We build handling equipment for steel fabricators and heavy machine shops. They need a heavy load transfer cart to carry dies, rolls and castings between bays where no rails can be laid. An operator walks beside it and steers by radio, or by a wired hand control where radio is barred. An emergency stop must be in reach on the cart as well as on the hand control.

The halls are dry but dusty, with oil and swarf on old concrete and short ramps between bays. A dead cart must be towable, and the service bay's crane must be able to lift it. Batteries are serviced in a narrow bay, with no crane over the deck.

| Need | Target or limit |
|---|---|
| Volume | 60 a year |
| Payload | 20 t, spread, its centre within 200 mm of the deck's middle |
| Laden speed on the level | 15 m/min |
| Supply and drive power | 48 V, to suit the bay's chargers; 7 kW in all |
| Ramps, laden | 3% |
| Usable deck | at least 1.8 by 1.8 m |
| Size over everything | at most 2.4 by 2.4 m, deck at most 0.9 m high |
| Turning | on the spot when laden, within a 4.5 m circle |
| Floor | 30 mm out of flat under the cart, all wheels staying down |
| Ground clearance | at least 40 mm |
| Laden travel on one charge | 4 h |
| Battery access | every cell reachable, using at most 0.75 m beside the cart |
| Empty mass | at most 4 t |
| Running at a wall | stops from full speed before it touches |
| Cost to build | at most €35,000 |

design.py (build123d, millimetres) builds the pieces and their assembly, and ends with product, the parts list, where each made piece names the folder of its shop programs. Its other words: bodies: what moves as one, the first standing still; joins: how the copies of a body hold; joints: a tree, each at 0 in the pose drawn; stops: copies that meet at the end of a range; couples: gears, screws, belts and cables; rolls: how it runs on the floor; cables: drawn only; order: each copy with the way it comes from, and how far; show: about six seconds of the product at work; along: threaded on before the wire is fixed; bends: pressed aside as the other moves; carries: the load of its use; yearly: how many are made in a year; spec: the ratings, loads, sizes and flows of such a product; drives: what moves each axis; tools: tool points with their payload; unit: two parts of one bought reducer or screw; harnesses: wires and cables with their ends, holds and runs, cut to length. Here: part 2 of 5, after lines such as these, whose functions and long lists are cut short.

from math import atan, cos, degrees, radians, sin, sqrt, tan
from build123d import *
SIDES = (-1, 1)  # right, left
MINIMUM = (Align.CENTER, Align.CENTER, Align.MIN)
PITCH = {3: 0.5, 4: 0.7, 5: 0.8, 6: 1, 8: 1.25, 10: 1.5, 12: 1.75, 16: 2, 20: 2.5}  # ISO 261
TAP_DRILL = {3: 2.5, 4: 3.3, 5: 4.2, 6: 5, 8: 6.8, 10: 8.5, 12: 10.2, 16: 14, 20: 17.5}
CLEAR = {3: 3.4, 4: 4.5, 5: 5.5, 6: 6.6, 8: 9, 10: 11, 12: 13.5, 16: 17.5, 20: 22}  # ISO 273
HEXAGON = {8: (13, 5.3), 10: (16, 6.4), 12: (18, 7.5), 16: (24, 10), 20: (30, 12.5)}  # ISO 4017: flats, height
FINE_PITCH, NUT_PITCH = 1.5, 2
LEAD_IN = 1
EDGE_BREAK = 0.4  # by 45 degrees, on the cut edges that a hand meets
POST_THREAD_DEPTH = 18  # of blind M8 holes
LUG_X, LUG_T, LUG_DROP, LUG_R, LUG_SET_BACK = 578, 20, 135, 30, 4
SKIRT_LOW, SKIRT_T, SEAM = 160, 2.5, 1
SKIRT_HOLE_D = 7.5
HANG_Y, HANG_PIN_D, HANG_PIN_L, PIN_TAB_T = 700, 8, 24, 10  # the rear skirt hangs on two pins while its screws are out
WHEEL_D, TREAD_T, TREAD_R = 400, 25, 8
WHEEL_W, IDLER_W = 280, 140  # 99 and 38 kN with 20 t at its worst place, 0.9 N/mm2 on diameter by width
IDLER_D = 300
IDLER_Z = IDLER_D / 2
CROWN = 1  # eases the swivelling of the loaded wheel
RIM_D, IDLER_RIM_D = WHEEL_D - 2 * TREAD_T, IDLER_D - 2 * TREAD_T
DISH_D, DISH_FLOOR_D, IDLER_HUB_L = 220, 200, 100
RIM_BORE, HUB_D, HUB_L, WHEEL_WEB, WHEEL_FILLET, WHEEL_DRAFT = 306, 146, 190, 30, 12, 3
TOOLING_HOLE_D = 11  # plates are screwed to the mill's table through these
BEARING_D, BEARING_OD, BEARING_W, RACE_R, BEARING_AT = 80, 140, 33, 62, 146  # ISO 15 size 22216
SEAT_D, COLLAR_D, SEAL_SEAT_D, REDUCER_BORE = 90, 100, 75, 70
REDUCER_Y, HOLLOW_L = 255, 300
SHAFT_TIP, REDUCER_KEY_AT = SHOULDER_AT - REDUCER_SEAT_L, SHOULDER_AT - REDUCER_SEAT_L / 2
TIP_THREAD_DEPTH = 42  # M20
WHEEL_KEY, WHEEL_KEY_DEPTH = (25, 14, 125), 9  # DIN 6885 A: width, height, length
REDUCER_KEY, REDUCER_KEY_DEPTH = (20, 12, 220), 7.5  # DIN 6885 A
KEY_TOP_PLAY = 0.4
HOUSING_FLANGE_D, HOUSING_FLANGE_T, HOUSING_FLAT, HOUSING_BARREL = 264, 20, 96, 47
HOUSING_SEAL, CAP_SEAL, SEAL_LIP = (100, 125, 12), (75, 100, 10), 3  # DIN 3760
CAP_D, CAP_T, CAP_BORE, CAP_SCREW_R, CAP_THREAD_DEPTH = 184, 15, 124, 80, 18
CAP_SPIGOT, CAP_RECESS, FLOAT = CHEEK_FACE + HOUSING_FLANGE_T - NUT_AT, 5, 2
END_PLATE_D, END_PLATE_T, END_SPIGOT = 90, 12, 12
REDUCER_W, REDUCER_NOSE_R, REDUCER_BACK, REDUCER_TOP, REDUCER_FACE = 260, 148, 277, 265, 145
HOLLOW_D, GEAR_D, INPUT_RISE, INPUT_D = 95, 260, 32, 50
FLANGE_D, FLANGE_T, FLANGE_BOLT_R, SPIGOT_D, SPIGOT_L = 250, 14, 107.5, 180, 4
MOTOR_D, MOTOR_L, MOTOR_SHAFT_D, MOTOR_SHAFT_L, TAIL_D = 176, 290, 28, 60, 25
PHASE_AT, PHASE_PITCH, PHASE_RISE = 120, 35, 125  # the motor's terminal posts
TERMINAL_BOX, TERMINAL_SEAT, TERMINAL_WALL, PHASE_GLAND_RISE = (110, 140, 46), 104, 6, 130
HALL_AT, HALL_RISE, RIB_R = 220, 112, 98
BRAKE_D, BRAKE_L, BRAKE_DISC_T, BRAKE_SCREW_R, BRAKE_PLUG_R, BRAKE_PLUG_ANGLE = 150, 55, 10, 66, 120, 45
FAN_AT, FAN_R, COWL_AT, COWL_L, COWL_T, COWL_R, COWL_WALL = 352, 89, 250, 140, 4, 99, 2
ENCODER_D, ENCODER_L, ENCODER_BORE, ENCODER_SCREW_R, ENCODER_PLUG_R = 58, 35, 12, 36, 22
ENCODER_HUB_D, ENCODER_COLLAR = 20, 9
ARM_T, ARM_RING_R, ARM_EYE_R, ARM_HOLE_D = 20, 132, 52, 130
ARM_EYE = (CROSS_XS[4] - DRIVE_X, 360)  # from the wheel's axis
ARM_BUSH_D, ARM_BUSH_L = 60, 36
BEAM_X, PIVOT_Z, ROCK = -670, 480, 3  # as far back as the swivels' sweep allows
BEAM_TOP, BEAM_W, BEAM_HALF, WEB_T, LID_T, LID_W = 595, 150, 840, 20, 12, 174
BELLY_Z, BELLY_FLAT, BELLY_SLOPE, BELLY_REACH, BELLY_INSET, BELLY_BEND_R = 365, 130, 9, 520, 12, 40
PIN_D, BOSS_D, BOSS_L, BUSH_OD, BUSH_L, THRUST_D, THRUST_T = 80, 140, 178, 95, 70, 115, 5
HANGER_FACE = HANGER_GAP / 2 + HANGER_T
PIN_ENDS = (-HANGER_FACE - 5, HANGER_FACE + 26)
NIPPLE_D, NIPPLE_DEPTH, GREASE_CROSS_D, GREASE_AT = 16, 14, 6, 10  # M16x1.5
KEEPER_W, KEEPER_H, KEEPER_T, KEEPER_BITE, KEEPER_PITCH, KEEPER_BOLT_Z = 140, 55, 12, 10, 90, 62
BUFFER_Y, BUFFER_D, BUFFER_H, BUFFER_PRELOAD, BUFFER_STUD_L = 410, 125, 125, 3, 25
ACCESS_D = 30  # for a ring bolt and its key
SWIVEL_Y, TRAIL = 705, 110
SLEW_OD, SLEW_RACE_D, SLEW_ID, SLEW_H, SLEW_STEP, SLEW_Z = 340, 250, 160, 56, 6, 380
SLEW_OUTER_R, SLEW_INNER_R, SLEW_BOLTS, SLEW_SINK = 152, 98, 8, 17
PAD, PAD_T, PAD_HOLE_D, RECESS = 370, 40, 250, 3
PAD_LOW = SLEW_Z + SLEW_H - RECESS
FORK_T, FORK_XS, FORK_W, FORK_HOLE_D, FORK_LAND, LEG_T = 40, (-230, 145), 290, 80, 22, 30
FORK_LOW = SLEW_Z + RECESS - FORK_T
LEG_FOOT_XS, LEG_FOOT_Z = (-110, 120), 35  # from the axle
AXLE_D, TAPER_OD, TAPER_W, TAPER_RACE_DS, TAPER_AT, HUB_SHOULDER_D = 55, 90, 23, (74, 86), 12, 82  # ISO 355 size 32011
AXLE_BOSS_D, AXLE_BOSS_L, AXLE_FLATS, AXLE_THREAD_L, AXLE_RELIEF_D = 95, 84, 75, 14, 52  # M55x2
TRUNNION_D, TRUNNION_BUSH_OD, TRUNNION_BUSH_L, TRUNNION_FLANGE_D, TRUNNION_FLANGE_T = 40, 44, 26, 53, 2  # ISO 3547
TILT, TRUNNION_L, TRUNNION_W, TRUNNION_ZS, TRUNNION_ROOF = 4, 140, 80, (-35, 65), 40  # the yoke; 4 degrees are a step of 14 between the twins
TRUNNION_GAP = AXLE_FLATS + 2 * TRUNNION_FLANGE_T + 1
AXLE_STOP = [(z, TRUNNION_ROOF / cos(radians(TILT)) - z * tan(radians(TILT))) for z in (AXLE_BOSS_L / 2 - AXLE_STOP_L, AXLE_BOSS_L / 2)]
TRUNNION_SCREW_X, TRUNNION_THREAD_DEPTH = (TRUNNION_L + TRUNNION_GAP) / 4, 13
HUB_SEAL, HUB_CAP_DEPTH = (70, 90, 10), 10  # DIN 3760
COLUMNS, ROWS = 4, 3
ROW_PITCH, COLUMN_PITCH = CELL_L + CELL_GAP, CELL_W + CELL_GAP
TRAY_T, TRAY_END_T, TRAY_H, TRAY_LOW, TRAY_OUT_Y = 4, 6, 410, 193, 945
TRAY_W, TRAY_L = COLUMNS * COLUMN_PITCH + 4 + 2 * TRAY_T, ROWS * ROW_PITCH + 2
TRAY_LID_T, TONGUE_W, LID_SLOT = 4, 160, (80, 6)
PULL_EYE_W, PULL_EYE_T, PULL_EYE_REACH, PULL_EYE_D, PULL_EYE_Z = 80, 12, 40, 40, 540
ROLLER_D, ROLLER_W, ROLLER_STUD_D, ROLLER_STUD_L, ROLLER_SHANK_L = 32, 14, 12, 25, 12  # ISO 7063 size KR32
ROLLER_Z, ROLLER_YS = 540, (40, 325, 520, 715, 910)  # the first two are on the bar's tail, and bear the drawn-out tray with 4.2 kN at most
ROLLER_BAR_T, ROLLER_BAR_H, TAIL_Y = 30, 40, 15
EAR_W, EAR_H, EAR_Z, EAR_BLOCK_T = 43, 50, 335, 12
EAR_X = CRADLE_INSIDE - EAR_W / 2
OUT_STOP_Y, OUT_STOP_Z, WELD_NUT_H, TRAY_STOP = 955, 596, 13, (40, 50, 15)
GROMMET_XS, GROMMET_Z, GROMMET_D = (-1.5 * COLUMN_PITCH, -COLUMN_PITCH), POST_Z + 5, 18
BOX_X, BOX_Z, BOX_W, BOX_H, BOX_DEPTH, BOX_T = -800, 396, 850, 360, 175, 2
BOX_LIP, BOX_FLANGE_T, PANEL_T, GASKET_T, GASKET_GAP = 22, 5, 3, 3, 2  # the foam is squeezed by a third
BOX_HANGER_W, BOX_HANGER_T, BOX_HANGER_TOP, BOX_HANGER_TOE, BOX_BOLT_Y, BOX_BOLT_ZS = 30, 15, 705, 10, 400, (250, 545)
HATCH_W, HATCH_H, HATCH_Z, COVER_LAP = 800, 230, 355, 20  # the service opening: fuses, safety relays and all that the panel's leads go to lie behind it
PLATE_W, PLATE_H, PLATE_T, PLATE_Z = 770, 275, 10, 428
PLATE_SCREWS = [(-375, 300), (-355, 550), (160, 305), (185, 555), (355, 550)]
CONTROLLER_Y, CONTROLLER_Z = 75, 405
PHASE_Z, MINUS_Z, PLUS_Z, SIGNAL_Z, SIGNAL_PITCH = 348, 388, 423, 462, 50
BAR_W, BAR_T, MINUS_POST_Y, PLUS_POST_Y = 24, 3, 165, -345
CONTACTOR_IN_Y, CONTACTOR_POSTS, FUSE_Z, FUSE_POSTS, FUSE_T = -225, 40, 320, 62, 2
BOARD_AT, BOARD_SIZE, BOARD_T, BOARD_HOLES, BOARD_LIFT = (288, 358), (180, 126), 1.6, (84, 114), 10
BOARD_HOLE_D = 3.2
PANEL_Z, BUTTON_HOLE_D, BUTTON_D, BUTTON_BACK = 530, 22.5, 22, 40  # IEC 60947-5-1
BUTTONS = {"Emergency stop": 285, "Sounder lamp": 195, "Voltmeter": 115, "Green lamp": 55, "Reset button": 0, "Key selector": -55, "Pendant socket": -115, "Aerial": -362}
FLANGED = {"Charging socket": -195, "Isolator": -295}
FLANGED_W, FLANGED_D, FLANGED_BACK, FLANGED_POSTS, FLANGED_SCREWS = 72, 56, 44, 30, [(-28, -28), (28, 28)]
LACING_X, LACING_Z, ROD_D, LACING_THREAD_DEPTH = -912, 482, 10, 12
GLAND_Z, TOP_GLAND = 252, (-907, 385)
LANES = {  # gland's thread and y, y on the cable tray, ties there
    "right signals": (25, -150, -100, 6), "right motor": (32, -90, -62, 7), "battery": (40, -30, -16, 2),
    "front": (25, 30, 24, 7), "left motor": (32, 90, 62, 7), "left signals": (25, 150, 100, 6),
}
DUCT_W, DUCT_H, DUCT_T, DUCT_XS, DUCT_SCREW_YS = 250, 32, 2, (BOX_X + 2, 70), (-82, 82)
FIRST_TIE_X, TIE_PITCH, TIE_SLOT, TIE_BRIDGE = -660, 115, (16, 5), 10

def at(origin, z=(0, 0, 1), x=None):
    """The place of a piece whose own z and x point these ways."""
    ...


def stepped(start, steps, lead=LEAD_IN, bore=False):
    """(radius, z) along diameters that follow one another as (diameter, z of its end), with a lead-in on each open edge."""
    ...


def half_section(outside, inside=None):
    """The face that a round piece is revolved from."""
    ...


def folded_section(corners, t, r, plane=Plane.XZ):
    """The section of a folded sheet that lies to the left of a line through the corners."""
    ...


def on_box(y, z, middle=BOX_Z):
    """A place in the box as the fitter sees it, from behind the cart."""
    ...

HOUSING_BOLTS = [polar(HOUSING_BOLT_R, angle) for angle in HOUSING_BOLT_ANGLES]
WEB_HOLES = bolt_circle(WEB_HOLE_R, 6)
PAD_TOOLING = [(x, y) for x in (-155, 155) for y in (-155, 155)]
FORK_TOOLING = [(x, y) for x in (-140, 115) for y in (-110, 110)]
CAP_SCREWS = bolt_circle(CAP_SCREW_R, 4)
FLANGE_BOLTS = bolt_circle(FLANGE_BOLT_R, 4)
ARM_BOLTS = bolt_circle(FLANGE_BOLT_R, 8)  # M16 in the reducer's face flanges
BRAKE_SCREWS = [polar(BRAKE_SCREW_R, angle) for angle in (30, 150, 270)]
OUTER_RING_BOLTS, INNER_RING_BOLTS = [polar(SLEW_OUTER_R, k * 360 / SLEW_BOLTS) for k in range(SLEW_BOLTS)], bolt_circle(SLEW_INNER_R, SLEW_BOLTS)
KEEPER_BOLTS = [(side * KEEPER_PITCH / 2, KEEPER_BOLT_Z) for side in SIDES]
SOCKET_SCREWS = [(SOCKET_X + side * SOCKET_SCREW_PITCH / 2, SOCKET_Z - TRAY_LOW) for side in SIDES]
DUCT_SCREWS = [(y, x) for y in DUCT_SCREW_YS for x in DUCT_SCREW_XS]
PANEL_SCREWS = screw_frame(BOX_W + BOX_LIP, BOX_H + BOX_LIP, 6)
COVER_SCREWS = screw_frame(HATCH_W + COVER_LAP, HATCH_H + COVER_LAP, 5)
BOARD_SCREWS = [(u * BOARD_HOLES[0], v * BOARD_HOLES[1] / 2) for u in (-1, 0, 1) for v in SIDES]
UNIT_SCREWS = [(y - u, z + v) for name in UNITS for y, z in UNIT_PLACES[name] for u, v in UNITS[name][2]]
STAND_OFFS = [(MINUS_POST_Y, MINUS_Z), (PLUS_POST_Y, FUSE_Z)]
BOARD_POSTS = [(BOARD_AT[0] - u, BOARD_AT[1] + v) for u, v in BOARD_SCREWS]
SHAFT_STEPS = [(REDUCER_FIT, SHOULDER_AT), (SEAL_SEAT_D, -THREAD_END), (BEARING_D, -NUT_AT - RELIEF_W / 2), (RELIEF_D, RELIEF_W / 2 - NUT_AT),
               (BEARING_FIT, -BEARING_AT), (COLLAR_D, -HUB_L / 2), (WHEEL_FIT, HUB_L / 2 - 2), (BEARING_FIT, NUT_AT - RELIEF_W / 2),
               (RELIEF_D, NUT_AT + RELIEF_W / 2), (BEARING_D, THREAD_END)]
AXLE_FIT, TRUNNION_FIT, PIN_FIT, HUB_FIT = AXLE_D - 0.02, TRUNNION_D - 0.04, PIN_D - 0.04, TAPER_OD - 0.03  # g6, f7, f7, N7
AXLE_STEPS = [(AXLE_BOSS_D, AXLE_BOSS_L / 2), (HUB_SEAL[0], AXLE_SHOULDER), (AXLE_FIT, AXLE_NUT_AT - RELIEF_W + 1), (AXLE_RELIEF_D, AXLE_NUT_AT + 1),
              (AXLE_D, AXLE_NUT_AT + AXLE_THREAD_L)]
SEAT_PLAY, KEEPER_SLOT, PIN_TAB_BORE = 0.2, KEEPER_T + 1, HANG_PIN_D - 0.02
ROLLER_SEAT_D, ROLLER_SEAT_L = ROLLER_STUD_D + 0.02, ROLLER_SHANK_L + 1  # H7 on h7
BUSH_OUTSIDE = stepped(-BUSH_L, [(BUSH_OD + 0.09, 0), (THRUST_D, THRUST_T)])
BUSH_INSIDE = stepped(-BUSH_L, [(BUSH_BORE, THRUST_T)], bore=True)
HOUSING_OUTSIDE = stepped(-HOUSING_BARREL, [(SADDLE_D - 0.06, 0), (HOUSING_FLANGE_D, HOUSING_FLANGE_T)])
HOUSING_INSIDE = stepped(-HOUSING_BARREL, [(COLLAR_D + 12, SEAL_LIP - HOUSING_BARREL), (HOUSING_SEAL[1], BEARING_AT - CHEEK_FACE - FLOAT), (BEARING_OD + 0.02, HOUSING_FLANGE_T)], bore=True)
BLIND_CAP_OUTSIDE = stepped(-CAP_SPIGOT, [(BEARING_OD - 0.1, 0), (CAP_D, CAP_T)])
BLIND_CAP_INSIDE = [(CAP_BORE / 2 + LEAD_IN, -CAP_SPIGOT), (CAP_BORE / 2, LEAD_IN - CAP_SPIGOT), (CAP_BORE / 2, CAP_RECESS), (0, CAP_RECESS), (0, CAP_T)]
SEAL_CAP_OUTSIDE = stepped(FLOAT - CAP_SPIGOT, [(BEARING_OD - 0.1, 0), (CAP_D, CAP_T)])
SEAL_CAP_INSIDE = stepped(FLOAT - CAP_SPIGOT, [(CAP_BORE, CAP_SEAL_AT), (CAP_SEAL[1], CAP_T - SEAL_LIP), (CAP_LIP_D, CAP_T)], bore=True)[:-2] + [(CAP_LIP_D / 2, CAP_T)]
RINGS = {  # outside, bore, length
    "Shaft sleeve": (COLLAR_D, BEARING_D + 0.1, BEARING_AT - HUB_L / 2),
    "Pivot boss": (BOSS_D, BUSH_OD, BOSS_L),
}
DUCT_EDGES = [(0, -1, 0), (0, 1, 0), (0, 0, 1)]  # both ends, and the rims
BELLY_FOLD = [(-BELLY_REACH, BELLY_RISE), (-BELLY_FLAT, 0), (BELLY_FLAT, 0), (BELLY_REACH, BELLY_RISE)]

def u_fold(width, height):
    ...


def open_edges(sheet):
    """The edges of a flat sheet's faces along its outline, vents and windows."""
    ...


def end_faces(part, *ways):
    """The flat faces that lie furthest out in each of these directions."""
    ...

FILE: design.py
# Wheels

def wheel_hollow(past=10):
    """The section of the drafted hollows between hub and rim, on both sides of the web."""
    top, slope = WHEEL_W / 2 + past, tan(radians(WHEEL_DRAFT))
    hub = lambda z: (HUB_D / 2 + (HUB_L / 2 - z) * slope, z)
    rim = lambda z: (RIM_BORE / 2 - (WHEEL_W / 2 - z) * slope, z)
    with BuildSketch(Plane.XZ) as hollow:
        Polygon(hub(WHEEL_WEB / 2), rim(WHEEL_WEB / 2), rim(top), hub(top), align=None)
        fillet(hollow.vertices().group_by(Axis.Y)[0], WHEEL_FILLET)
        mirror(about=Plane.XZ)
    return hollow.sketch


def make_drive_wheel_core():
    land = (HUB_D + RIM_BORE) / 4
    outside = [(land, -HUB_L / 2), (land, -WHEEL_W / 2), (RIM_D / 2, -WHEEL_W / 2), (RIM_D / 2, WHEEL_W / 2), (land, WHEEL_W / 2), (land, HUB_L / 2)]
    with BuildPart() as core:
        revolve(half_section(outside, stepped(-HUB_L / 2, [(SEAT_D, HUB_L / 2)], bore=True)))
        revolve(wheel_hollow().faces(), mode=Mode.SUBTRACT)
        with Locations(*WEB_HOLES):
            Hole(TOOLING_HOLE_D / 2)
        Box(SEAT_D / 2 - WHEEL_KEY_DEPTH + WHEEL_KEY[1] + KEY_TOP_PLAY, WHEEL_KEY[0], HUB_L, align=(Align.MIN, Align.CENTER, Align.CENTER), mode=Mode.SUBTRACT)
    return core.part


IDLER_INSIDE = [(DISH_D / 2, -IDLER_W / 2), (DISH_FLOOR_D / 2, -IDLER_HUB_L / 2),
                *stepped(-IDLER_HUB_L / 2, [(HUB_FIT, -TAPER_AT), (HUB_SHOULDER_D, TAPER_AT), (HUB_FIT, IDLER_HUB_L / 2)], bore=True),
                (DISH_FLOOR_D / 2, IDLER_HUB_L / 2), (DISH_D / 2, IDLER_W / 2)]


def make_idler_wheel_core():
    with BuildPart() as core:
        revolve(half_section([(IDLER_RIM_D / 2, side * IDLER_W / 2) for side in SIDES], IDLER_INSIDE))
    return core.part


def make_drive_tread():
    with BuildPart() as tread:
        Cylinder(WHEEL_D / 2, WHEEL_W)
        fillet(tread.edges().filter_by(GeomType.CIRCLE), TREAD_R)
        Hole(RIM_D / 2)
    return tread.part


def make_idler_tread():
    shoulders = [(IDLER_D / 2 - CROWN, side * IDLER_W / 2) for side in SIDES]
    with BuildPart() as tread:
        with BuildSketch(Plane.XZ) as section:
            with BuildLine():
                Polyline(shoulders[0], *[(IDLER_RIM_D / 2, z) for _, z in shoulders], shoulders[1])
                ThreePointArc(shoulders[1], (IDLER_D / 2, 0), shoulders[0])
            make_face()
            fillet(section.vertices().group_by(Axis.X)[-1], TREAD_R)
        revolve()
    return tread.part


# Wheelset

def key_outline(key, along, seat):
    """A round-ended key, standing on its seat on the +x side of a shaft."""
    with BuildSketch(Plane.YZ.offset(seat)) as outline:
        with Locations((0, along)):
            SlotOverall(key[2], key[0], rotation=90)
    return outline.sketch


def make_drive_shaft():
    with BuildPart() as shaft:
        revolve(half_section(stepped(SHAFT_TIP, SHAFT_STEPS)))
        extrude(key_outline(WHEEL_KEY, 0, SEAT_D / 2 - WHEEL_KEY_DEPTH), amount=WHEEL_KEY[1], mode=Mode.SUBTRACT)
        extrude(key_outline(REDUCER_KEY, REDUCER_KEY_AT, REDUCER_BORE / 2 - REDUCER_KEY_DEPTH), amount=REDUCER_KEY[1], mode=Mode.SUBTRACT)
        with Locations((0, 0, SHAFT_TIP)):
            Hole(20 / 2, TIP_THREAD_DEPTH)  # M20
            Hole(TAP_DRILL[20] / 2, TIP_THREAD_DEPTH + 3 * PITCH[20])
    return shaft.part


def ring(name):
    outside, bore, length = RINGS[name]
    with BuildPart() as part:
        revolve(half_section(stepped(0, [(outside, length)]), stepped(0, [(bore, length)], bore=True)))
    return part.part


def make_shaft_sleeve():
    return ring("Shaft sleeve")


def make_bearing_housing():
    with BuildPart() as housing:
        revolve(half_section(HOUSING_OUTSIDE, HOUSING_INSIDE))
        with Locations((0, -HOUSING_FLAT)):  # the flange is flat toward the floor
            Box(HOUSING_FLANGE_D, HOUSING_FLAT, 4 * HOUSING_FLANGE_T, align=(Align.CENTER, Align.MAX, Align.CENTER), mode=Mode.SUBTRACT)
        with Locations(*HOUSING_BOLTS):
            Hole(CLEAR[16] / 2)
        with Locations(*[(x, y, HOUSING_FLANGE_T) for x, y in CAP_SCREWS]):
            Hole(10 / 2, CAP_THREAD_DEPTH)  # M10
            Hole(TAP_DRILL[10] / 2, CAP_THREAD_DEPTH + 3 * PITCH[10])
    return housing.part


def bearing_cap(outside, inside):
    with BuildPart() as cap:
        revolve(half_section(outside, inside))
        with Locations(*CAP_SCREWS):
            Hole(CLEAR[10] / 2)
    return cap.part


def make_blind_cap():
    """Clamps the locating bearing's outer ring."""
    return bearing_cap(BLIND_CAP_OUTSIDE, BLIND_CAP_INSIDE)


def make_seal_cap():
    """Leaves the inner bearing free to float both ways, as the welded cheeks ask."""
    return bearing_cap(SEAL_CAP_OUTSIDE, SEAL_CAP_INSIDE)


def make_locating_ring():
    """Fills the float behind the outer bearing."""
    with BuildPart() as shim:
        Cylinder(BEARING_OD / 2 - 0.25, FLOAT, align=MINIMUM)
        Hole(CAP_BORE / 2)
    return shim.part


END_PLATE_OUTSIDE = stepped(-END_SPIGOT, [(REDUCER_BORE - 0.1, 0), (END_PLATE_D, END_PLATE_T)])


def make_shaft_end_plate():
    with BuildPart() as plate:
        revolve(half_section(END_PLATE_OUTSIDE))
        Hole(CLEAR[20] / 2)
    return plate.part


def arm_outline(eye_d):
    eye = Vector(*ARM_EYE)
    along = eye.normalized()
    lean = (ARM_RING_R - ARM_EYE_R) / eye.length
    right, left = (along * lean + Vector(-along.Y, along.X) * side * (1 - lean ** 2) ** 0.5 for side in SIDES)
    with BuildSketch() as plate:
        with BuildLine():
            Line(right * ARM_RING_R, eye + right * ARM_EYE_R)
            ThreePointArc(eye + right * ARM_EYE_R, eye + along * ARM_EYE_R, eye + left * ARM_EYE_R)
            Line(eye + left * ARM_EYE_R, left * ARM_RING_R)
            ThreePointArc(left * ARM_RING_R, along * -ARM_RING_R, right * ARM_RING_R)
        make_face()
        Circle(ARM_HOLE_D / 2, mode=Mode.SUBTRACT)
        with Locations(ARM_EYE):
            Circle(eye_d / 2, mode=Mode.SUBTRACT)
    return plate.sketch


def make_torque_arm():
    with BuildPart() as arm:
        extrude(arm_outline(ARM_BUSH_D), amount=ARM_T)
        chamfer([edge for face in arm.faces().filter_by(Axis.Z) for edge in face.outer_wire().edges()], EDGE_BREAK)
        with Locations(*ARM_BOLTS):
            Hole(CLEAR[16] / 2)
    return arm.part


# Balance beam

def make_beam_web():
    """Deep at the pivot, raised over the swivels."""
    top, low, seat, knee = BEAM_TOP - LID_T - PIVOT_Z, BELLY_Z - PIVOT_Z, PAD_LOW + PAD_T - PIVOT_Z, SWIVEL_Y - PAD / 2
    with BuildPart() as web:
        with BuildSketch():
            Polygon((0, low), (BELLY_FLAT, low), (knee, low + (knee - BELLY_FLAT) * tan(radians(BELLY_SLOPE))), (knee, seat),
                    (SWIVEL_Y + PAD / 2 - BELLY_INSET, seat), (BEAM_HALF, top), (0, top), align=None)
            mirror(about=Plane.YZ)
            Circle(BOSS_D / 2 + 0.1, mode=Mode.SUBTRACT)
        extrude(amount=WEB_T)
    return web.part


def make_beam_top_plate():
    with BuildPart() as plate:
        Box(LID_W, 2 * BEAM_HALF, LID_T, align=MINIMUM)
        with GridLocations(0, 2 * (SWIVEL_Y - SLEW_OUTER_R), 1, 2):
            Hole(ACCESS_D / 2)
    return plate.part


def make_beam_belly_plate():
    with BuildPart() as plate:
        extrude(folded_section(BELLY_FOLD, LID_T, BELLY_BEND_R), amount=BEAM_W / 2 - WEB_T, both=True)
    return plate.part


def make_swivel_pad():
    with BuildPart() as pad:
        with BuildSketch():
            RectangleRounded(PAD, PAD, LUG_R)
        extrude(amount=PAD_T)
        with Locations((0, 0, PAD_T)):
            CounterBoreHole(PAD_HOLE_D / 2, (SLEW_OD + SEAT_PLAY) / 2, RECESS)  # centres the slewing ring
        with Locations(*OUTER_RING_BOLTS):
            Hole(CLEAR[16] / 2)
        with Locations(*PAD_TOOLING):
            Hole(TOOLING_HOLE_D / 2)
    return pad.part


def make_pivot_boss():
    return ring("Pivot boss")


def make_pivot_bush():
    """Its flange stops it in the boss and takes the thrust against the hanger."""
    with BuildPart() as bush:
        revolve(half_section(BUSH_OUTSIDE, BUSH_INSIDE))
    return bush.part


def make_pivot_pin():
    with BuildPart() as pin:
        revolve(half_section(stepped(PIN_ENDS[0], [(PIN_FIT, PIN_ENDS[1])], 2 * LEAD_IN)))
        with Locations((0, PIN_D / 2 - KEEPER_BITE, HANGER_FACE + KEEPER_T / 2)):  # the keeper's slot
            Box(PIN_D, PIN_D, KEEPER_SLOT, align=(Align.CENTER, Align.MIN, Align.CENTER), mode=Mode.SUBTRACT)
        with Locations((0, 0, PIN_ENDS[1])):  # grease way to the room between the bushes
            Hole(NIPPLE_D / 2, NIPPLE_DEPTH)
            Hole((NIPPLE_D - FINE_PITCH) / 2, PIN_ENDS[1] - GREASE_AT + GREASE_CROSS_D)
        with Locations(at((0, 0, GREASE_AT), (0, 1, 0))):
            Cylinder(GREASE_CROSS_D / 2, PIN_D, align=MINIMUM, mode=Mode.SUBTRACT)
    return pin.part


def make_keeper_plate():
    with BuildPart() as keeper:
        with BuildSketch():
            with Locations((0, PIN_D / 2 - KEEPER_BITE + KEEPER_H / 2)):
                RectangleRounded(KEEPER_W, KEEPER_H, KEEPER_T / 2)
        extrude(amount=KEEPER_T)
        with Locations(*KEEPER_BOLTS):
            Hole(CLEAR[12] / 2)
    return keeper.part


# Swivel forks

def make_fork_plate():
    with BuildPart() as plate:
        with BuildSketch():
            with Locations((sum(FORK_XS) / 2, 0)):
                RectangleRounded(FORK_XS[1] - FORK_XS[0], FORK_W, LUG_R)
        extrude(amount=FORK_T)
        with Locations((0, 0, FORK_T)):
            CounterBoreHole(FORK_HOLE_D / 2, (SLEW_RACE_D + SEAT_PLAY) / 2, RECESS)  # centres the slewing ring
        with Locations(*INNER_RING_BOLTS):
            Hole(16 / 2)  # M16
        with Locations(*FORK_TOOLING):
            Hole(TOOLING_HOLE_D / 2)
    return plate.part


def make_fork_leg():
    """Straddles the yoke; 12 mm fillets on both faces join it to yoke and plate."""
    top = FORK_LOW - IDLER_Z
    with BuildPart() as leg:
        with BuildSketch():
            Polygon(*[(x, LEG_FOOT_Z) for x in LEG_FOOT_XS], (FORK_XS[1] - FORK_LAND + TRAIL, top), (FORK_XS[0] + FORK_LAND + TRAIL, top), align=None)
            Rectangle(TRUNNION_L + 2 * SEAM, TRUNNION_ZS[1], align=(Align.CENTER, Align.MIN), mode=Mode.SUBTRACT)
        extrude(amount=LEG_T)
    return leg.part


def make_trunnion_yoke():
    """Lies in the dishes of the twin wheels; its roof stops the axle's rocking. It is welded under the leg, then bored and tapped."""
    low, top = TRUNNION_ZS
    with BuildPart() as yoke:
        with Locations((0, 0, low)):
            Box(TRUNNION_L, TRUNNION_W, top - low, align=MINIMUM)
            Box(TRUNNION_GAP, TRUNNION_W, TRUNNION_ROOF - low, align=MINIMUM, mode=Mode.SUBTRACT)
        with Locations(at((-TRUNNION_L / 2, 0, 0), (-1, 0, 0))):
            CounterSinkHole(TRUNNION_D / 2, TRUNNION_D / 2 + LEAD_IN, counter_sink_angle=90)
        with Locations((-TRUNNION_SCREW_X, 0, 0)):
            Cylinder(CLEAR[8] / 2, -low, align=(Align.CENTER, Align.CENTER, Align.MAX), mode=Mode.SUBTRACT)
            Cylinder(8 / 2, TRUNNION_D / 2 + TRUNNION_THREAD_DEPTH, align=MINIMUM, mode=Mode.SUBTRACT)  # M8
            Cylinder(TAP_DRILL[8] / 2, TRUNNION_D / 2 + TRUNNION_THREAD_DEPTH + 3 * PITCH[8], align=MINIMUM, mode=Mode.SUBTRACT)
    return yoke.part


def make_trunnion_pin():
    with BuildPart() as pin:
        revolve(half_section(stepped(-TRUNNION_L / 2, [(TRUNNION_FIT, TRUNNION_L / 2)])))
        with Locations(at((0, 0, -TRUNNION_SCREW_X), (0, 1, 0))):
            Hole(CLEAR[8] / 2)
    return pin.part


def make_idler_axle():
    """Its boss rocks on the trunnion pin until a stop face lies flat on the yoke's roof, either way up; the locknut on each end sets that wheel's bearings to 0.05 of play."""
    stub = stepped(0, AXLE_STEPS)[2:]
    relief = [*AXLE_STOP, (AXLE_BOSS_L / 2, AXLE_BOSS_D)]
    with BuildPart() as axle:
        revolve(half_section([(r, -z) for r, z in stub[::-1]] + stub))
        with BuildSketch(Plane.ZY):
            Polygon(*[(-z, y) for z, y in relief[::-1]], *relief, align=None)
            mirror(about=Plane.XZ)
        extrude(amount=AXLE_BOSS_D / 2, both=True, mode=Mode.SUBTRACT)
        with Locations(*[at((side * AXLE_FLATS / 2, 0, 0), (side, 0, 0)) for side in SIDES]):
            Box(AXLE_BOSS_D, AXLE_BOSS_D, AXLE_BOSS_D, align=MINIMUM, mode=Mode.SUBTRACT)
            CounterSinkHole(TRUNNION_BUSH_OD / 2, TRUNNION_BUSH_OD / 2 + LEAD_IN, counter_sink_angle=90)
    return axle.part


# Battery trays

def make_battery_tray():
    with BuildPart() as tray:
        extrude(folded_section(u_fold(TRAY_W, TRAY_H), TRAY_T, TRAY_T), amount=TRAY_L / 2, both=True)
    return tray.part


def tray_end():
    """Notched for the lid's tongue."""
    with BuildSketch() as plate:
        RectangleRounded(TRAY_W, TRAY_H + TRAY_LID_T, TRAY_T, align=(Align.CENTER, Align.MIN))
        with Locations((0, TRAY_H)):
            Rectangle(TONGUE_W + 2 * SEAM, TRAY_LID_T, align=(Align.CENTER, Align.MIN), mode=Mode.SUBTRACT)
    return plate.sketch


def make_tray_front():
    with BuildPart() as front:
        with BuildSketch():
            add(tray_end())
            with Locations((0, EAR_Z - TRAY_LOW)):
                RectangleRounded(TRAY_W + 2 * EAR_W, EAR_H, 2 * TRAY_T)
        extrude(amount=TRAY_END_T)
        with Locations(*[(side * EAR_X, EAR_Z - TRAY_LOW) for side in SIDES]):
            Hole(CLEAR[10] / 2 + 0.5)
        with Locations(*[(x, GROMMET_Z - TRAY_LOW) for x in GROMMET_XS]):
            Hole(GROMMET_D / 2)
        with Locations(*SOCKET_SCREWS):
            Hole(5 / 2)  # M5
    return front.part


def make_tray_back():
    with BuildPart() as back:
        extrude(tray_end(), amount=TRAY_END_T)
        chamfer(open_edges(back), EDGE_BREAK)
    return back.part


def make_tray_eye():
    """Takes a hand or hook to draw the tray, and a sling to lift it."""
    with BuildPart() as eye:
        with BuildSketch():
            Rectangle(PULL_EYE_REACH, PULL_EYE_W, align=(Align.MAX, Align.CENTER))
            Circle(PULL_EYE_W / 2)
        extrude(amount=PULL_EYE_T)
        Hole(PULL_EYE_D / 2)
    return eye.part


def make_roller_bar():
    """Its tail reaches in over the motor, and stays in the tracks when the tray is right out."""
    with BuildPart() as bar:
        Box(TRAY_OUT_Y - TAIL_Y, ROLLER_BAR_H, ROLLER_BAR_T, align=(Align.MIN, Align.CENTER, Align.CENTER))
        with Locations(*[(y - TAIL_Y, 0, ROLLER_BAR_T / 2) for y in ROLLER_YS]):
            CounterBoreHole(ROLLER_STUD_D / 2, ROLLER_SEAT_D / 2, ROLLER_SEAT_L)  # a reamed seat for the KR32's plain shank, then M12x1.5
    return bar.part


def make_tray_stop():
    """Stands on the rear roller bar's tail, and meets the out-stop bolt."""
    with BuildPart() as stop:
        Box(*TRAY_STOP, align=(Align.CENTER, Align.MIN, Align.MIN))
    return stop.part


def make_tray_lid():
    """Insulates the cells from the frame; a slot over each valve lets the gas out."""
    with BuildPart() as lid:
        with BuildSketch():
            RectangleRounded(TRAY_W, TRAY_L - 2 * SEAM, TRAY_T)
            RectangleRounded(TONGUE_W, TRAY_L + 6 * TRAY_END_T, TRAY_T)
            with GridLocations(COLUMN_PITCH, ROW_PITCH, COLUMNS, ROWS):
                SlotOverall(*LID_SLOT, mode=Mode.SUBTRACT)
        extrude(amount=TRAY_LID_T)
    return lid.part


# Electrical box and cable tray

CONTACTOR_OUT_Y, FUSE_IN_Y = CONTACTOR_IN_Y + CONTACTOR_POSTS, CONTACTOR_IN_Y - FUSE_POSTS
PLUS_YS, MINUS_YS = (CONTACTOR_OUT_Y, -CONTROLLER_Y, CONTROLLER_Y), (-CONTROLLER_Y, CONTROLLER_Y, MINUS_POST_Y)
CLINCH_HOLE_D, TOP_GLAND_HOLE_D = 6.4, 20.4
BACK_HOLES = ([(*on_box(y, GLAND_Z), thread + 0.4) for thread, y, *_ in LANES.values()]
              + [(*on_box(side * BOX_BOLT_Y, z), CLEAR[8]) for side in SIDES for z in BOX_BOLT_ZS]
              + [(*on_box(y, z), CLINCH_HOLE_D) for y, z in PLATE_SCREWS])

PANEL_SIZE, COVER_SIZE = (BOX_W + 2 * BOX_LIP, BOX_H + 2 * BOX_LIP), (HATCH_W + 2 * COVER_LAP, HATCH_H + 2 * COVER_LAP)
BOX_OPENING = (BOX_W - 2 * BOX_T, BOX_H - 2 * BOX_T)


def copper_strap(holes, width, t, thread):
    with BuildPart() as strap:
        with BuildSketch():
            with Locations(((holes[0] + holes[-1]) / 2, 0)):
                RectangleRounded(holes[-1] - holes[0] + width + 4, width, width / 4)
            with Locations(*[(x, 0) for x in holes]):
                Circle(CLEAR[thread] / 2, mode=Mode.SUBTRACT)
        extrude(amount=t)
    return strap.part


def make_fuse_bar():
    return copper_strap((FUSE_Z, PLUS_Z), BAR_W, BAR_T, 8)


def make_plus_bar():
    return copper_strap(PLUS_YS, BAR_W, BAR_T, 8)


def make_minus_bar():
    return copper_strap(MINUS_YS, BAR_W, BAR_T, 8)


def make_electrical_box():
    """Back, roof and floor in one fold; ends and flange are seam-welded to it all round."""
    with BuildPart() as box:
        extrude(folded_section(u_fold(BOX_H, BOX_DEPTH), BOX_T, BOX_T, Plane.YZ), amount=BOX_W / 2 - BOX_T, both=True)
        for u, v, d in BACK_HOLES:
            with Locations((u, v)):
                Hole(d / 2, BOX_T)
        with Locations(at((-TOP_GLAND[1], BOX_H / 2, BOX_X - TOP_GLAND[0]), (0, 1, 0))):
            Hole(TOP_GLAND_HOLE_D / 2, BOX_T)
    return box.part


def make_box_end():
    with BuildPart() as end:
        with BuildSketch() as sheet:
            Rectangle(BOX_DEPTH, BOX_H, align=(Align.MAX, Align.CENTER))
            fillet(sheet.vertices().group_by(Axis.X)[-1], 2 * BOX_T)
        extrude(amount=BOX_T)
        chamfer(open_edges(end), EDGE_BREAK)
        with Locations((LACING_X - BOX_X, LACING_Z - BOX_Z)):
            Hole(CLEAR[5] / 2)
    return end.part


def screwed_sheet(size, t, screws, hole_d=CLEAR[5] + 0.5, opening=None):
    with BuildPart() as sheet:
        with BuildSketch():
            RectangleRounded(*size, 3 * BOX_T)
            if opening:
                RectangleRounded(*opening, BOX_T, mode=Mode.SUBTRACT)
        extrude(amount=t)
        with Locations(*screws):
            Hole(hole_d / 2)
    return sheet.part


def make_box_flange():
    with BuildPart() as flange:
        add(screwed_sheet(PANEL_SIZE, BOX_FLANGE_T, PANEL_SCREWS, 5, BOX_OPENING))  # M5
        seam, gasket_face = end_faces(flange, (0, 0, -1), (0, 0, 1))
        chamfer(open_edges(gasket_face) + seam.outer_wire().edges(), EDGE_BREAK)
    return flange.part


def make_panel_gasket():
    return screwed_sheet(PANEL_SIZE, GASKET_T, PANEL_SCREWS, opening=BOX_OPENING)


def make_cover_gasket():
    return screwed_sheet(COVER_SIZE, GASKET_T, COVER_SCREWS, opening=(HATCH_W, HATCH_H))


def make_box_cover():
    with BuildPart() as cover:
        add(screwed_sheet(COVER_SIZE, BOX_T, COVER_SCREWS))
        chamfer(open_edges(cover), EDGE_BREAK)
    return cover.part


def make_control_panel():
    with BuildPart() as panel:
        add(screwed_sheet(PANEL_SIZE, PANEL_T, PANEL_SCREWS))
        with BuildSketch():
            with Locations(on_box(0, HATCH_Z)):
                RectangleRounded(HATCH_W, HATCH_H, BOX_T)
                with Locations(*COVER_SCREWS):
                    Circle(CLINCH_HOLE_D / 2)
        extrude(amount=PANEL_T, mode=Mode.SUBTRACT)
        with Locations(*[on_box(y, PANEL_Z) for y in BUTTONS.values()]):
            Hole(BUTTON_HOLE_D / 2)
        with Locations(*[on_box(y, PANEL_Z) for y in FLANGED.values()]):
            Hole(FLANGED_D / 2 + 0.5)
            with Locations(*FLANGED_SCREWS):
                Hole(CLINCH_HOLE_D / 2)
    return panel.part


def make_mounting_plate():
    """Also the heat sink of the traction controllers."""
    with BuildPart() as plate:
        with BuildSketch():
            RectangleRounded(PLATE_W, PLATE_H, PLATE_T / 2)
        extrude(amount=PLATE_T)
        for d, spots in ((CLEAR[5], PLATE_SCREWS), (5, UNIT_SCREWS), (3, BOARD_POSTS), (8, STAND_OFFS)):
            with Locations(*[on_box(y, z, PLATE_Z) for y, z in spots]):
                Hole(d / 2)
    return plate.part


def make_lacing_bar():
    length = BOX_W - 2 * BOX_T
    with BuildPart() as bar:
        Cylinder(ROD_D / 2, length)
        with Locations((0, 0, -length / 2), (0, 0, length / 2)):
            Hole(5 / 2, LACING_THREAD_DEPTH)  # M5
            Hole(TAP_DRILL[5] / 2, LACING_THREAD_DEPTH + 3 * PITCH[5])
    return bar.part


def make_interface_board():
    """Carries the contactor's pilot relay, the 24 V fuse and the plugs of all control cables."""
    with BuildPart() as board:
        Box(*BOARD_SIZE, BOARD_T, align=MINIMUM)
        with Locations(*BOARD_SCREWS):
            Hole(BOARD_HOLE_D / 2)
    return board.part


def tie_slots():
    with BuildSketch() as slots:
        with Locations(*[(-lane, FIRST_TIE_X + k * TIE_PITCH) for _, _, lane, ties in LANES.values() for k in range(ties)]):
            with GridLocations(TIE_BRIDGE + TIE_SLOT[1], 0, 2, 1):
                SlotOverall(*TIE_SLOT, rotation=90)
    return slots.sketch


def make_cable_tray():
    """Its y runs along the cart; each pair of slots leaves a bridge for a cable tie."""
    with BuildPart() as tray:
        extrude(folded_section(u_fold(DUCT_W, DUCT_H), DUCT_T, DUCT_T, Plane.XZ.offset(-DUCT_XS[1])), amount=DUCT_XS[1] - DUCT_XS[0])
        chamfer(end_faces(tray, *DUCT_EDGES).edges(), EDGE_BREAK)
        extrude(tie_slots(), amount=DUCT_T, both=True, mode=Mode.SUBTRACT)
        chamfer(tray.edges(Select.LAST).filter_by(Plane.XY), EDGE_BREAK)
        with Locations(*DUCT_SCREWS):
            Hole(SKIRT_HOLE_D / 2)
    return tray.part


# Bought: fasteners

def hex_bolt(d, length):
    flats, height = HEXAGON[d]
    with BuildPart() as bolt:
        with BuildSketch():
            RegularPolygon(flats / 2, 6, major_radius=False)
        extrude(amount=height)
        revolve(half_section([(d / 2 - 0.6, -length), (d / 2, 0.6 - length), (d / 2, 0)]))
    return bolt.part


def socket_screw(d, length, head_d, head_h, key, crown):
    with BuildPart() as screw:
        revolve(half_section([(d / 2 - 0.4, -length), (d / 2, 0.4 - length), (d / 2, 0), (head_d / 2, 0), (head_d / 2, head_h)]))
        fillet(screw.edges().filter_by(GeomType.CIRCLE).sort_by(Axis.Z)[-1], crown)
        with BuildSketch(Plane.XY.offset(head_h)):
            RegularPolygon(key / 2, 6, major_radius=False)
        extrude(amount=-0.55 * head_h, mode=Mode.SUBTRACT)
    return screw.part


def cap_screw(d, length):
    head_d, key = {3: (5.5, 2.5), 4: (7, 3), 5: (8.5, 4), 6: (10, 5), 8: (13, 6), 10: (16, 8), 16: (24, 14)}[d]  # ISO 4762
    return socket_screw(d, length, head_d, d, key, d / 10)


def button_screw(d, length):
    head_d, head_h, key = {5: (9.5, 2.75, 3), 6: (10.5, 3.3, 4)}[d]  # ISO 7380
    return socket_screw(d, length, head_d, head_h, key, head_h - 0.5)


# Class 8.8. Those of the running gear go in with threadlocker, the terminals' with spring washers; neither is drawn
SCREWS = {  # standard, thread, length
    "Cap screw": ("ISO4762", 10, 30), "Housing bolt": ("ISO4017", 16, 45), "Motor bolt": ("ISO4017", 12, 35), "Phase bolt": ("ISO4017", 8, 16),
    "Brake screw": ("ISO4762", 6, 65), "Cowl screw": ("ISO7380", 5, 12), "Encoder screw": ("ISO4762", 4, 8), "Shaft end bolt": ("ISO4017", 20, 90),
    "Arm bolt": ("ISO4017", 16, 40), "Bush bolt": ("ISO4017", 20, 60), "Keeper bolt": ("ISO4017", 12, 35), "Outer ring bolt": ("ISO4762", 16, 60),
    "Inner ring screw": ("ISO4762", 16, 60), "Out-stop bolt": ("ISO4017", 16, 60), "Socket screw": ("ISO4762", 5, 30), "Terminal lid screw": ("ISO4762", 5, 16),
    "Tray bolt": ("ISO4017", 10, 20), "Cable tray screw": ("ISO7380", 6, 10), "Box bolt": ("ISO4017", 8, 16), "Plate screw": ("ISO4762", 5, 16),
    "Unit screw": ("ISO4762", 5, 12), "Station screw": ("ISO4762", 5, 12), "Bar bolt": ("ISO4017", 8, 20), "Fuse bolt": ("ISO4017", 8, 16), "Terminal bolt": ("ISO4017", 8, 16),
    "Board screw": ("ISO4762", 3, 6), "Lacing bar screw": ("ISO7380", 5, 12), "Device screw": ("ISO7380", 5, 12), "Device bolt": ("ISO4017", 8, 16),
    "Panel screw": ("ISO7380", 5, 12), "Cover screw": ("ISO7380", 5, 12), "Edge screw": ("ISO7380", 6, 10), "Skirt screw": ("ISO7380", 6, 10),
    "Saddle bolt": ("ISO4017", 12, 60), "Trunnion screw": ("ISO4762", 8, 65), "Switch base screw": ("ISO4762", 4, 12), "Switch screw": ("ISO4762", 4, 10),
}


def screw(name):
    standard, d, length = SCREWS[name]
    return {"ISO4017": hex_bolt, "ISO4762": cap_screw, "ISO7380": button_screw}[standard](d, length)


def hex_nut(d, flats, height):
    with BuildPart() as nut:
        with BuildSketch():
            RegularPolygon(flats / 2, 6, major_radius=False)
            Circle(d / 2, mode=Mode.SUBTRACT)
        extrude(amount=height)
    return nut.part


def make_hanging_pin():
    with BuildPart() as pin:  # ISO 2338
        revolve(half_section(stepped(0, [(HANG_PIN_D, HANG_PIN_L)], HANG_PIN_D / 10)))
    return pin.part


def make_clinch_nut():
    with BuildPart() as nut:
        revolve(half_section([(CLINCH_HOLE_D / 2, -0.9), (CLINCH_HOLE_D / 2, 0), (4.35, 0), (4.35, 2)]))
        Hole(5 / 2)
    return nut.part


def slotted_nut(d, outside, height, slot):
    with BuildPart() as nut:  # DIN 981
        revolve(half_section([(outside / 2 - 4, 0), (outside / 2, 3), (outside / 2, height)]))
        Hole(d / 2)
        with PolarLocations(outside / 2, 4):
            Box(slot - 1, slot, height, align=MINIMUM, mode=Mode.SUBTRACT)
    return nut.part


def make_shaft_locknut():
    return slotted_nut(BEARING_D, 105, 15, 8)


def make_axle_locknut():
    return slotted_nut(AXLE_D, 75, 11, 7)


def parallel_key(key):
    with BuildPart() as part:
        extrude(key_outline(key, 0, 0), amount=key[1])
    return part.part


def make_wheel_key():
    return parallel_key(WHEEL_KEY)


def make_reducer_key():
    return parallel_key(REDUCER_KEY)


def make_grease_nipple():
    with BuildPart() as nipple:  # DIN 3404
        revolve(half_section([(NIPPLE_D / 2, -8), (NIPPLE_D / 2, 0), (6, 0), (6, 10), (11, 10), (11, 13)]))
        with BuildSketch():
            RegularPolygon(11, 6, major_radius=False)
        extrude(amount=5)
    return nipple.part


# Bought: bearings and seals

def plain_ring(bore, outside, width, edge=LEAD_IN):
    with BuildPart() as part:
        revolve(half_section(stepped(0, [(outside, width)], edge), stepped(0, [(bore, width)], edge, bore=True)))
    return part.part


def spherical_ring(race_r, mode):
    with BuildPart() as part:
        add(plain_ring(BEARING_D, BEARING_OD, BEARING_W))
        with Locations((0, 0, BEARING_W / 2)):
            Sphere(race_r, mode=mode)
    return part.part


def make_drive_bearing_inner():
    return spherical_ring(RACE_R, Mode.INTERSECT)  # with its rollers


def make_drive_bearing_outer():
    return spherical_ring(RACE_R + 0.05, Mode.SUBTRACT)


def taper_race(gap):
    return [(d / 2 + gap, z) for d, z in zip(TAPER_RACE_DS, (0, TAPER_W))]


def make_idler_bearing_cone():
    with BuildPart() as cone:  # with its rollers
        revolve(half_section(taper_race(0), stepped(0, [(AXLE_D, TAPER_W)], bore=True)))
    return cone.part


def make_idler_bearing_cup():
    with BuildPart() as cup:
        revolve(half_section(stepped(0, [(TAPER_OD, TAPER_W)]), taper_race(0.03)))
    return cup.part


def lip_seal(bore, outside, width):
    r, rim = bore / 2, outside / 2
    with BuildPart() as seal:
        revolve(half_section([(rim, 0), (rim, width), (rim - 2, width), (rim - 2, 2), (r + 4, 2), (r + 3, width - 2)], [(r + 2, 0), (r, width - 4), (r, width - 2)]))
    return seal.part


def make_housing_seal():
    return lip_seal(*HOUSING_SEAL)


def make_cap_seal():
    return lip_seal(*CAP_SEAL)


def make_hub_seal():
    return lip_seal(*HUB_SEAL)


def make_trunnion_bush():
    """Steel-backed and lined with PTFE; drawn as fitted."""
    start = TRUNNION_FLANGE_T - TRUNNION_BUSH_L
    with BuildPart() as bush:
        revolve(half_section(stepped(start, [(TRUNNION_BUSH_OD + 0.06, 0), (TRUNNION_FLANGE_D, TRUNNION_FLANGE_T)], 0.5),
                             stepped(start, [(TRUNNION_D + 0.03, TRUNNION_FLANGE_T)], 0.5, bore=True)))
    return bush.part


def make_hub_cap():
    r, crown, wall = TAPER_OD / 2 + 0.1, 7, 1.5
    with BuildPart() as cap:
        revolve(half_section([(r - 0.5, -HUB_CAP_DEPTH), (r, LEAD_IN - HUB_CAP_DEPTH), (r, 0), (r + 3, 0), (r + 3, 2), (r, 2), (r - 5, crown)],
                             [(r - wall, -HUB_CAP_DEPTH), (r - wall, 1), (r - 6, crown - wall), (0, crown - wall), (0, crown)]))
    return cap.part


def make_rock_buffer():
    """Hangs by its stud, and is drawn at its free height."""
    with BuildPart() as buffer:
        Cylinder(BUFFER_D / 2, BUFFER_H, align=MINIMUM)
        fillet(buffer.edges().sort_by(Axis.Z)[-1], TREAD_R)
        Cylinder(16 / 2, BUFFER_STUD_L, align=(Align.CENTER, Align.CENTER, Align.MAX))  # M16
    return buffer.part


def make_slewing_outer_ring():
    with BuildPart() as part:
        add(Pos(0, 0, SLEW_STEP) * plain_ring(SLEW_RACE_D + 0.1, SLEW_OD, SLEW_H - SLEW_STEP))
        with Locations(*OUTER_RING_BOLTS):
            Hole(16 / 2)  # M16
    return part.part


def make_slewing_inner_ring():
    """Balls and raceways, which hold the rings together, are left out"""
    with BuildPart() as part:
        add(plain_ring(SLEW_ID, SLEW_RACE_D, SLEW_H - SLEW_STEP))
        with Locations(*[(x, y, SLEW_H - SLEW_STEP) for x, y in INNER_RING_BOLTS]):
            CounterBoreHole(CLEAR[16] / 2, 13, SLEW_SINK)
    return part.part


def make_torque_bush():
    """Rubber bonded between two steel sleeves; the inner one is the longer. Drawn as one solid"""
    with BuildPart() as bush:
        Cylinder(ARM_BUSH_D / 2 + 0.04, ARM_T + 6)
        chamfer(bush.edges().filter_by(GeomType.CIRCLE), LEAD_IN)
        Cylinder(ARM_BUSH_L / 2, ARM_BUSH_L)
        Hole(20.2 / 2)
    return bush.part


# Bought: the geared brake motor. The reducer's housing lies as in the cart; motor parts run along z from the flange to the tail, y up.

INPUT_FACE = at((-REDUCER_BACK, 0, INPUT_RISE), (-1, 0, 0))
ACROSS = at((0, 0, 0), (0, -1, 0))
MOTOR_KEY = (8, 17, 50)  # DIN 6885: width, height over the axis, length
REDUCER_THREAD_DEPTH = 24


def reducer_outline(wall):
    nose, back, top = REDUCER_NOSE_R - wall, wall + 30 - REDUCER_BACK, REDUCER_TOP - 25 - wall
    with BuildSketch(Plane.XZ) as side:
        Polygon((0, -nose), (nose, 0), (nose, top), (back, top), (back, wall - 100), align=None)
        fillet(side.vertices().group_by(Axis.Y)[-1], 40 - wall)
        Circle(nose)
    return side.sketch


def make_reducer_housing():
    with BuildPart() as housing:
        extrude(reducer_outline(0), amount=REDUCER_W / 2, both=True)
        with Locations(*[(x, 0, REDUCER_TOP - 30) for x in (-170, 70)]):  # its feet, unused
            Box(70, REDUCER_W, 30, align=MINIMUM)
        with Locations(ACROSS):
            Cylinder(FLANGE_D / 2, 2 * REDUCER_FACE)
        with Locations(INPUT_FACE):
            Cylinder(FLANGE_D / 2, 32, align=(Align.CENTER, Align.CENTER, Align.MAX))
        extrude(reducer_outline(14), amount=REDUCER_W / 2 - 14, both=True, mode=Mode.SUBTRACT)
        with Locations(ACROSS):
            Hole(HOLLOW_D / 2 + 0.05)
        with Locations(INPUT_FACE):
            Hole(SPIGOT_D / 2 + 0.02, SPIGOT_L + 1)
            Hole(INPUT_D / 2 + 0.05, MOTOR_SHAFT_L)
            with Locations(*FLANGE_BOLTS):
                Hole(12 / 2, REDUCER_THREAD_DEPTH)  # M12
        with Locations(*[at((x, side * REDUCER_FACE, z), (0, side, 0)) for side in SIDES for x, z in ARM_BOLTS]):
            Hole(16 / 2, REDUCER_THREAD_DEPTH)  # M16
    return housing.part


def make_reducer_output():
    """The hollow shaft with the last wheel, along z; teeth and middle stages left out"""
    with BuildPart() as shaft:
        Cylinder(HOLLOW_D / 2, HOLLOW_L)
        Cylinder(GEAR_D / 2, 80)
        Hole(REDUCER_BORE / 2)
        Box(REDUCER_BORE / 2 - REDUCER_KEY_DEPTH + REDUCER_KEY[1] + KEY_TOP_PLAY, REDUCER_KEY[0], HOLLOW_L, align=(Align.MIN, Align.CENTER, Align.CENTER), mode=Mode.SUBTRACT)
    return shaft.part


def make_reducer_input():
    tip, collar = GEAR_D / 2 - REDUCER_BACK, -44.1
    with BuildPart() as pinion:
        revolve(half_section([(18, tip), (INPUT_D / 2, tip + 30), (INPUT_D / 2, collar - 15), (36, collar - 15), (36, collar), (INPUT_D / 2, collar), (INPUT_D / 2, -SPIGOT_L - 2)]))
        Hole(MOTOR_SHAFT_D / 2 + 0.01, MOTOR_SHAFT_L + 2)
        Box(MOTOR_KEY[0], MOTOR_KEY[1] + KEY_TOP_PLAY, MOTOR_SHAFT_L + 2, align=(Align.CENTER, Align.MIN, Align.MAX), mode=Mode.SUBTRACT)
    return pinion.part


PHASE_POSTS = [PHASE_AT + k * PHASE_PITCH for k in (-1, 0, 1)]
COWL_SCREWS = [at((side * COWL_R, 0, (COWL_AT + MOTOR_L) / 2), (side, 0, 0)) for side in SIDES]
TERMINAL_LID_SCREWS = [(u * (TERMINAL_BOX[0] / 2 - 8), v * (TERMINAL_BOX[1] / 2 - 8)) for u in SIDES for v in SIDES]
PHASE_GLANDS = [at((TERMINAL_BOX[0] / 2, k * PHASE_PITCH, PHASE_GLAND_RISE - TERMINAL_SEAT), (1, 0, 0)) for k in (-1, 0, 1)]
HUB_SET_SCREW = at((ENCODER_HUB_D / 2, 0, ENCODER_L + ENCODER_COLLAR / 2), (1, 0, 0))


def make_motor_stator():
    with BuildPart() as motor:
        revolve(half_section([(SPIGOT_D / 2, -SPIGOT_L), (SPIGOT_D / 2, 0), (FLANGE_D / 2, 0), (FLANGE_D / 2, FLANGE_T), (MOTOR_D / 2, FLANGE_T), (MOTOR_D / 2, MOTOR_L)]))
        with BuildSketch(Plane.XY.offset(2 * FLANGE_T)):  # cooling ribs, clear of the flange bolts
            with PolarLocations(0, 4):
                with PolarLocations(MOTOR_D / 2, 5, -24, 60):
                    Rectangle(2 * RIB_R - MOTOR_D, 4)
        extrude(amount=MOTOR_L - 2 * FLANGE_T - 5)
        with Locations((0, 0, PHASE_AT)):  # the terminal box's seat, and the terminal board
            Box(70, TERMINAL_SEAT, TERMINAL_BOX[1], align=(Align.CENTER, Align.MIN, Align.CENTER))
            Box(30, PHASE_RISE - 10, 3 * PHASE_PITCH, align=(Align.CENTER, Align.MIN, Align.CENTER))
        with Locations(at((0, HALL_RISE, HALL_AT), (0, 1, 0))):  # M12 socket of the Hall sensors and the thermistor
            Cylinder(6, HALL_RISE - MOTOR_D / 2 + 2, align=(Align.CENTER, Align.CENTER, Align.MAX))
        with BuildSketch(Plane.XY.offset(COWL_AT)):  # two bosses carry the cowl
            Circle(COWL_R)
            Rectangle(2 * COWL_R, 12, mode=Mode.INTERSECT)
        extrude(amount=MOTOR_L - COWL_AT)
        with Locations(*[at((0, PHASE_RISE, z), (0, 1, 0)) for z in PHASE_POSTS]):
            Cylinder(9, 10, align=(Align.CENTER, Align.CENTER, Align.MAX))
            Hole(8 / 2, POST_THREAD_DEPTH)  # M8
        with Locations(*FLANGE_BOLTS):
            Hole(CLEAR[12] / 2, FLANGE_T)
        with Locations(*COWL_SCREWS):
            Hole(5 / 2, 12)  # M5
        with Locations(*[(x, y, MOTOR_L) for x, y in BRAKE_SCREWS]):
            Hole(6 / 2, 14)  # M6
        revolve(half_section([(17.55, -SPIGOT_L), (17.55, 50), (56, 50), (56, MOTOR_L - 50), (17.55, MOTOR_L - 50), (17.55, MOTOR_L)]), mode=Mode.SUBTRACT)
    return motor.part


def make_motor_rotor():
    tail_end = COWL_AT + COWL_L - 2 * COWL_T
    with BuildPart() as rotor:
        revolve(half_section(stepped(-MOTOR_SHAFT_L, [(MOTOR_SHAFT_D, -SPIGOT_L), (35, 60), (110, MOTOR_L - 60), (35, MOTOR_L), (TAIL_D, tail_end), (ENCODER_BORE, COWL_AT + COWL_L + ENCODER_L + ENCODER_COLLAR)], 0.5)))
        with Locations((0, 0, 3 - MOTOR_SHAFT_L)):
            Box(*MOTOR_KEY, align=(Align.CENTER, Align.MIN, Align.MIN))
        with Locations((0, 0, MOTOR_L + 2), (0, 0, FAN_AT + 2)):  # the keys of brake hub and fan
            Box(MOTOR_KEY[0], TAIL_D / 2 + 3, 20, align=(Align.CENTER, Align.MIN, Align.MIN))
    return rotor.part


def make_brake_disc():
    """The friction disc on its toothed hub, drawn released."""
    with BuildPart() as disc:
        revolve(half_section([(58, 0.15), (58, BRAKE_DISC_T), (22, BRAKE_DISC_T), (22, 25)]))
        Hole(TAIL_D / 2)
        Box(MOTOR_KEY[0], TAIL_D / 2 + 3 + KEY_TOP_PLAY, BRAKE_L, align=(Align.CENTER, Align.MIN, Align.MIN), mode=Mode.SUBTRACT)
    return disc.part


def make_brake_pressure_plate():
    with BuildPart() as plate:
        with Locations((0, 0, BRAKE_DISC_T + 0.15)):
            Cylinder(BRAKE_D / 2, BRAKE_DISC_T - 0.15, align=MINIMUM)
        Hole(26)
        with Locations(*BRAKE_SCREWS):
            Hole(6)
    return plate.part
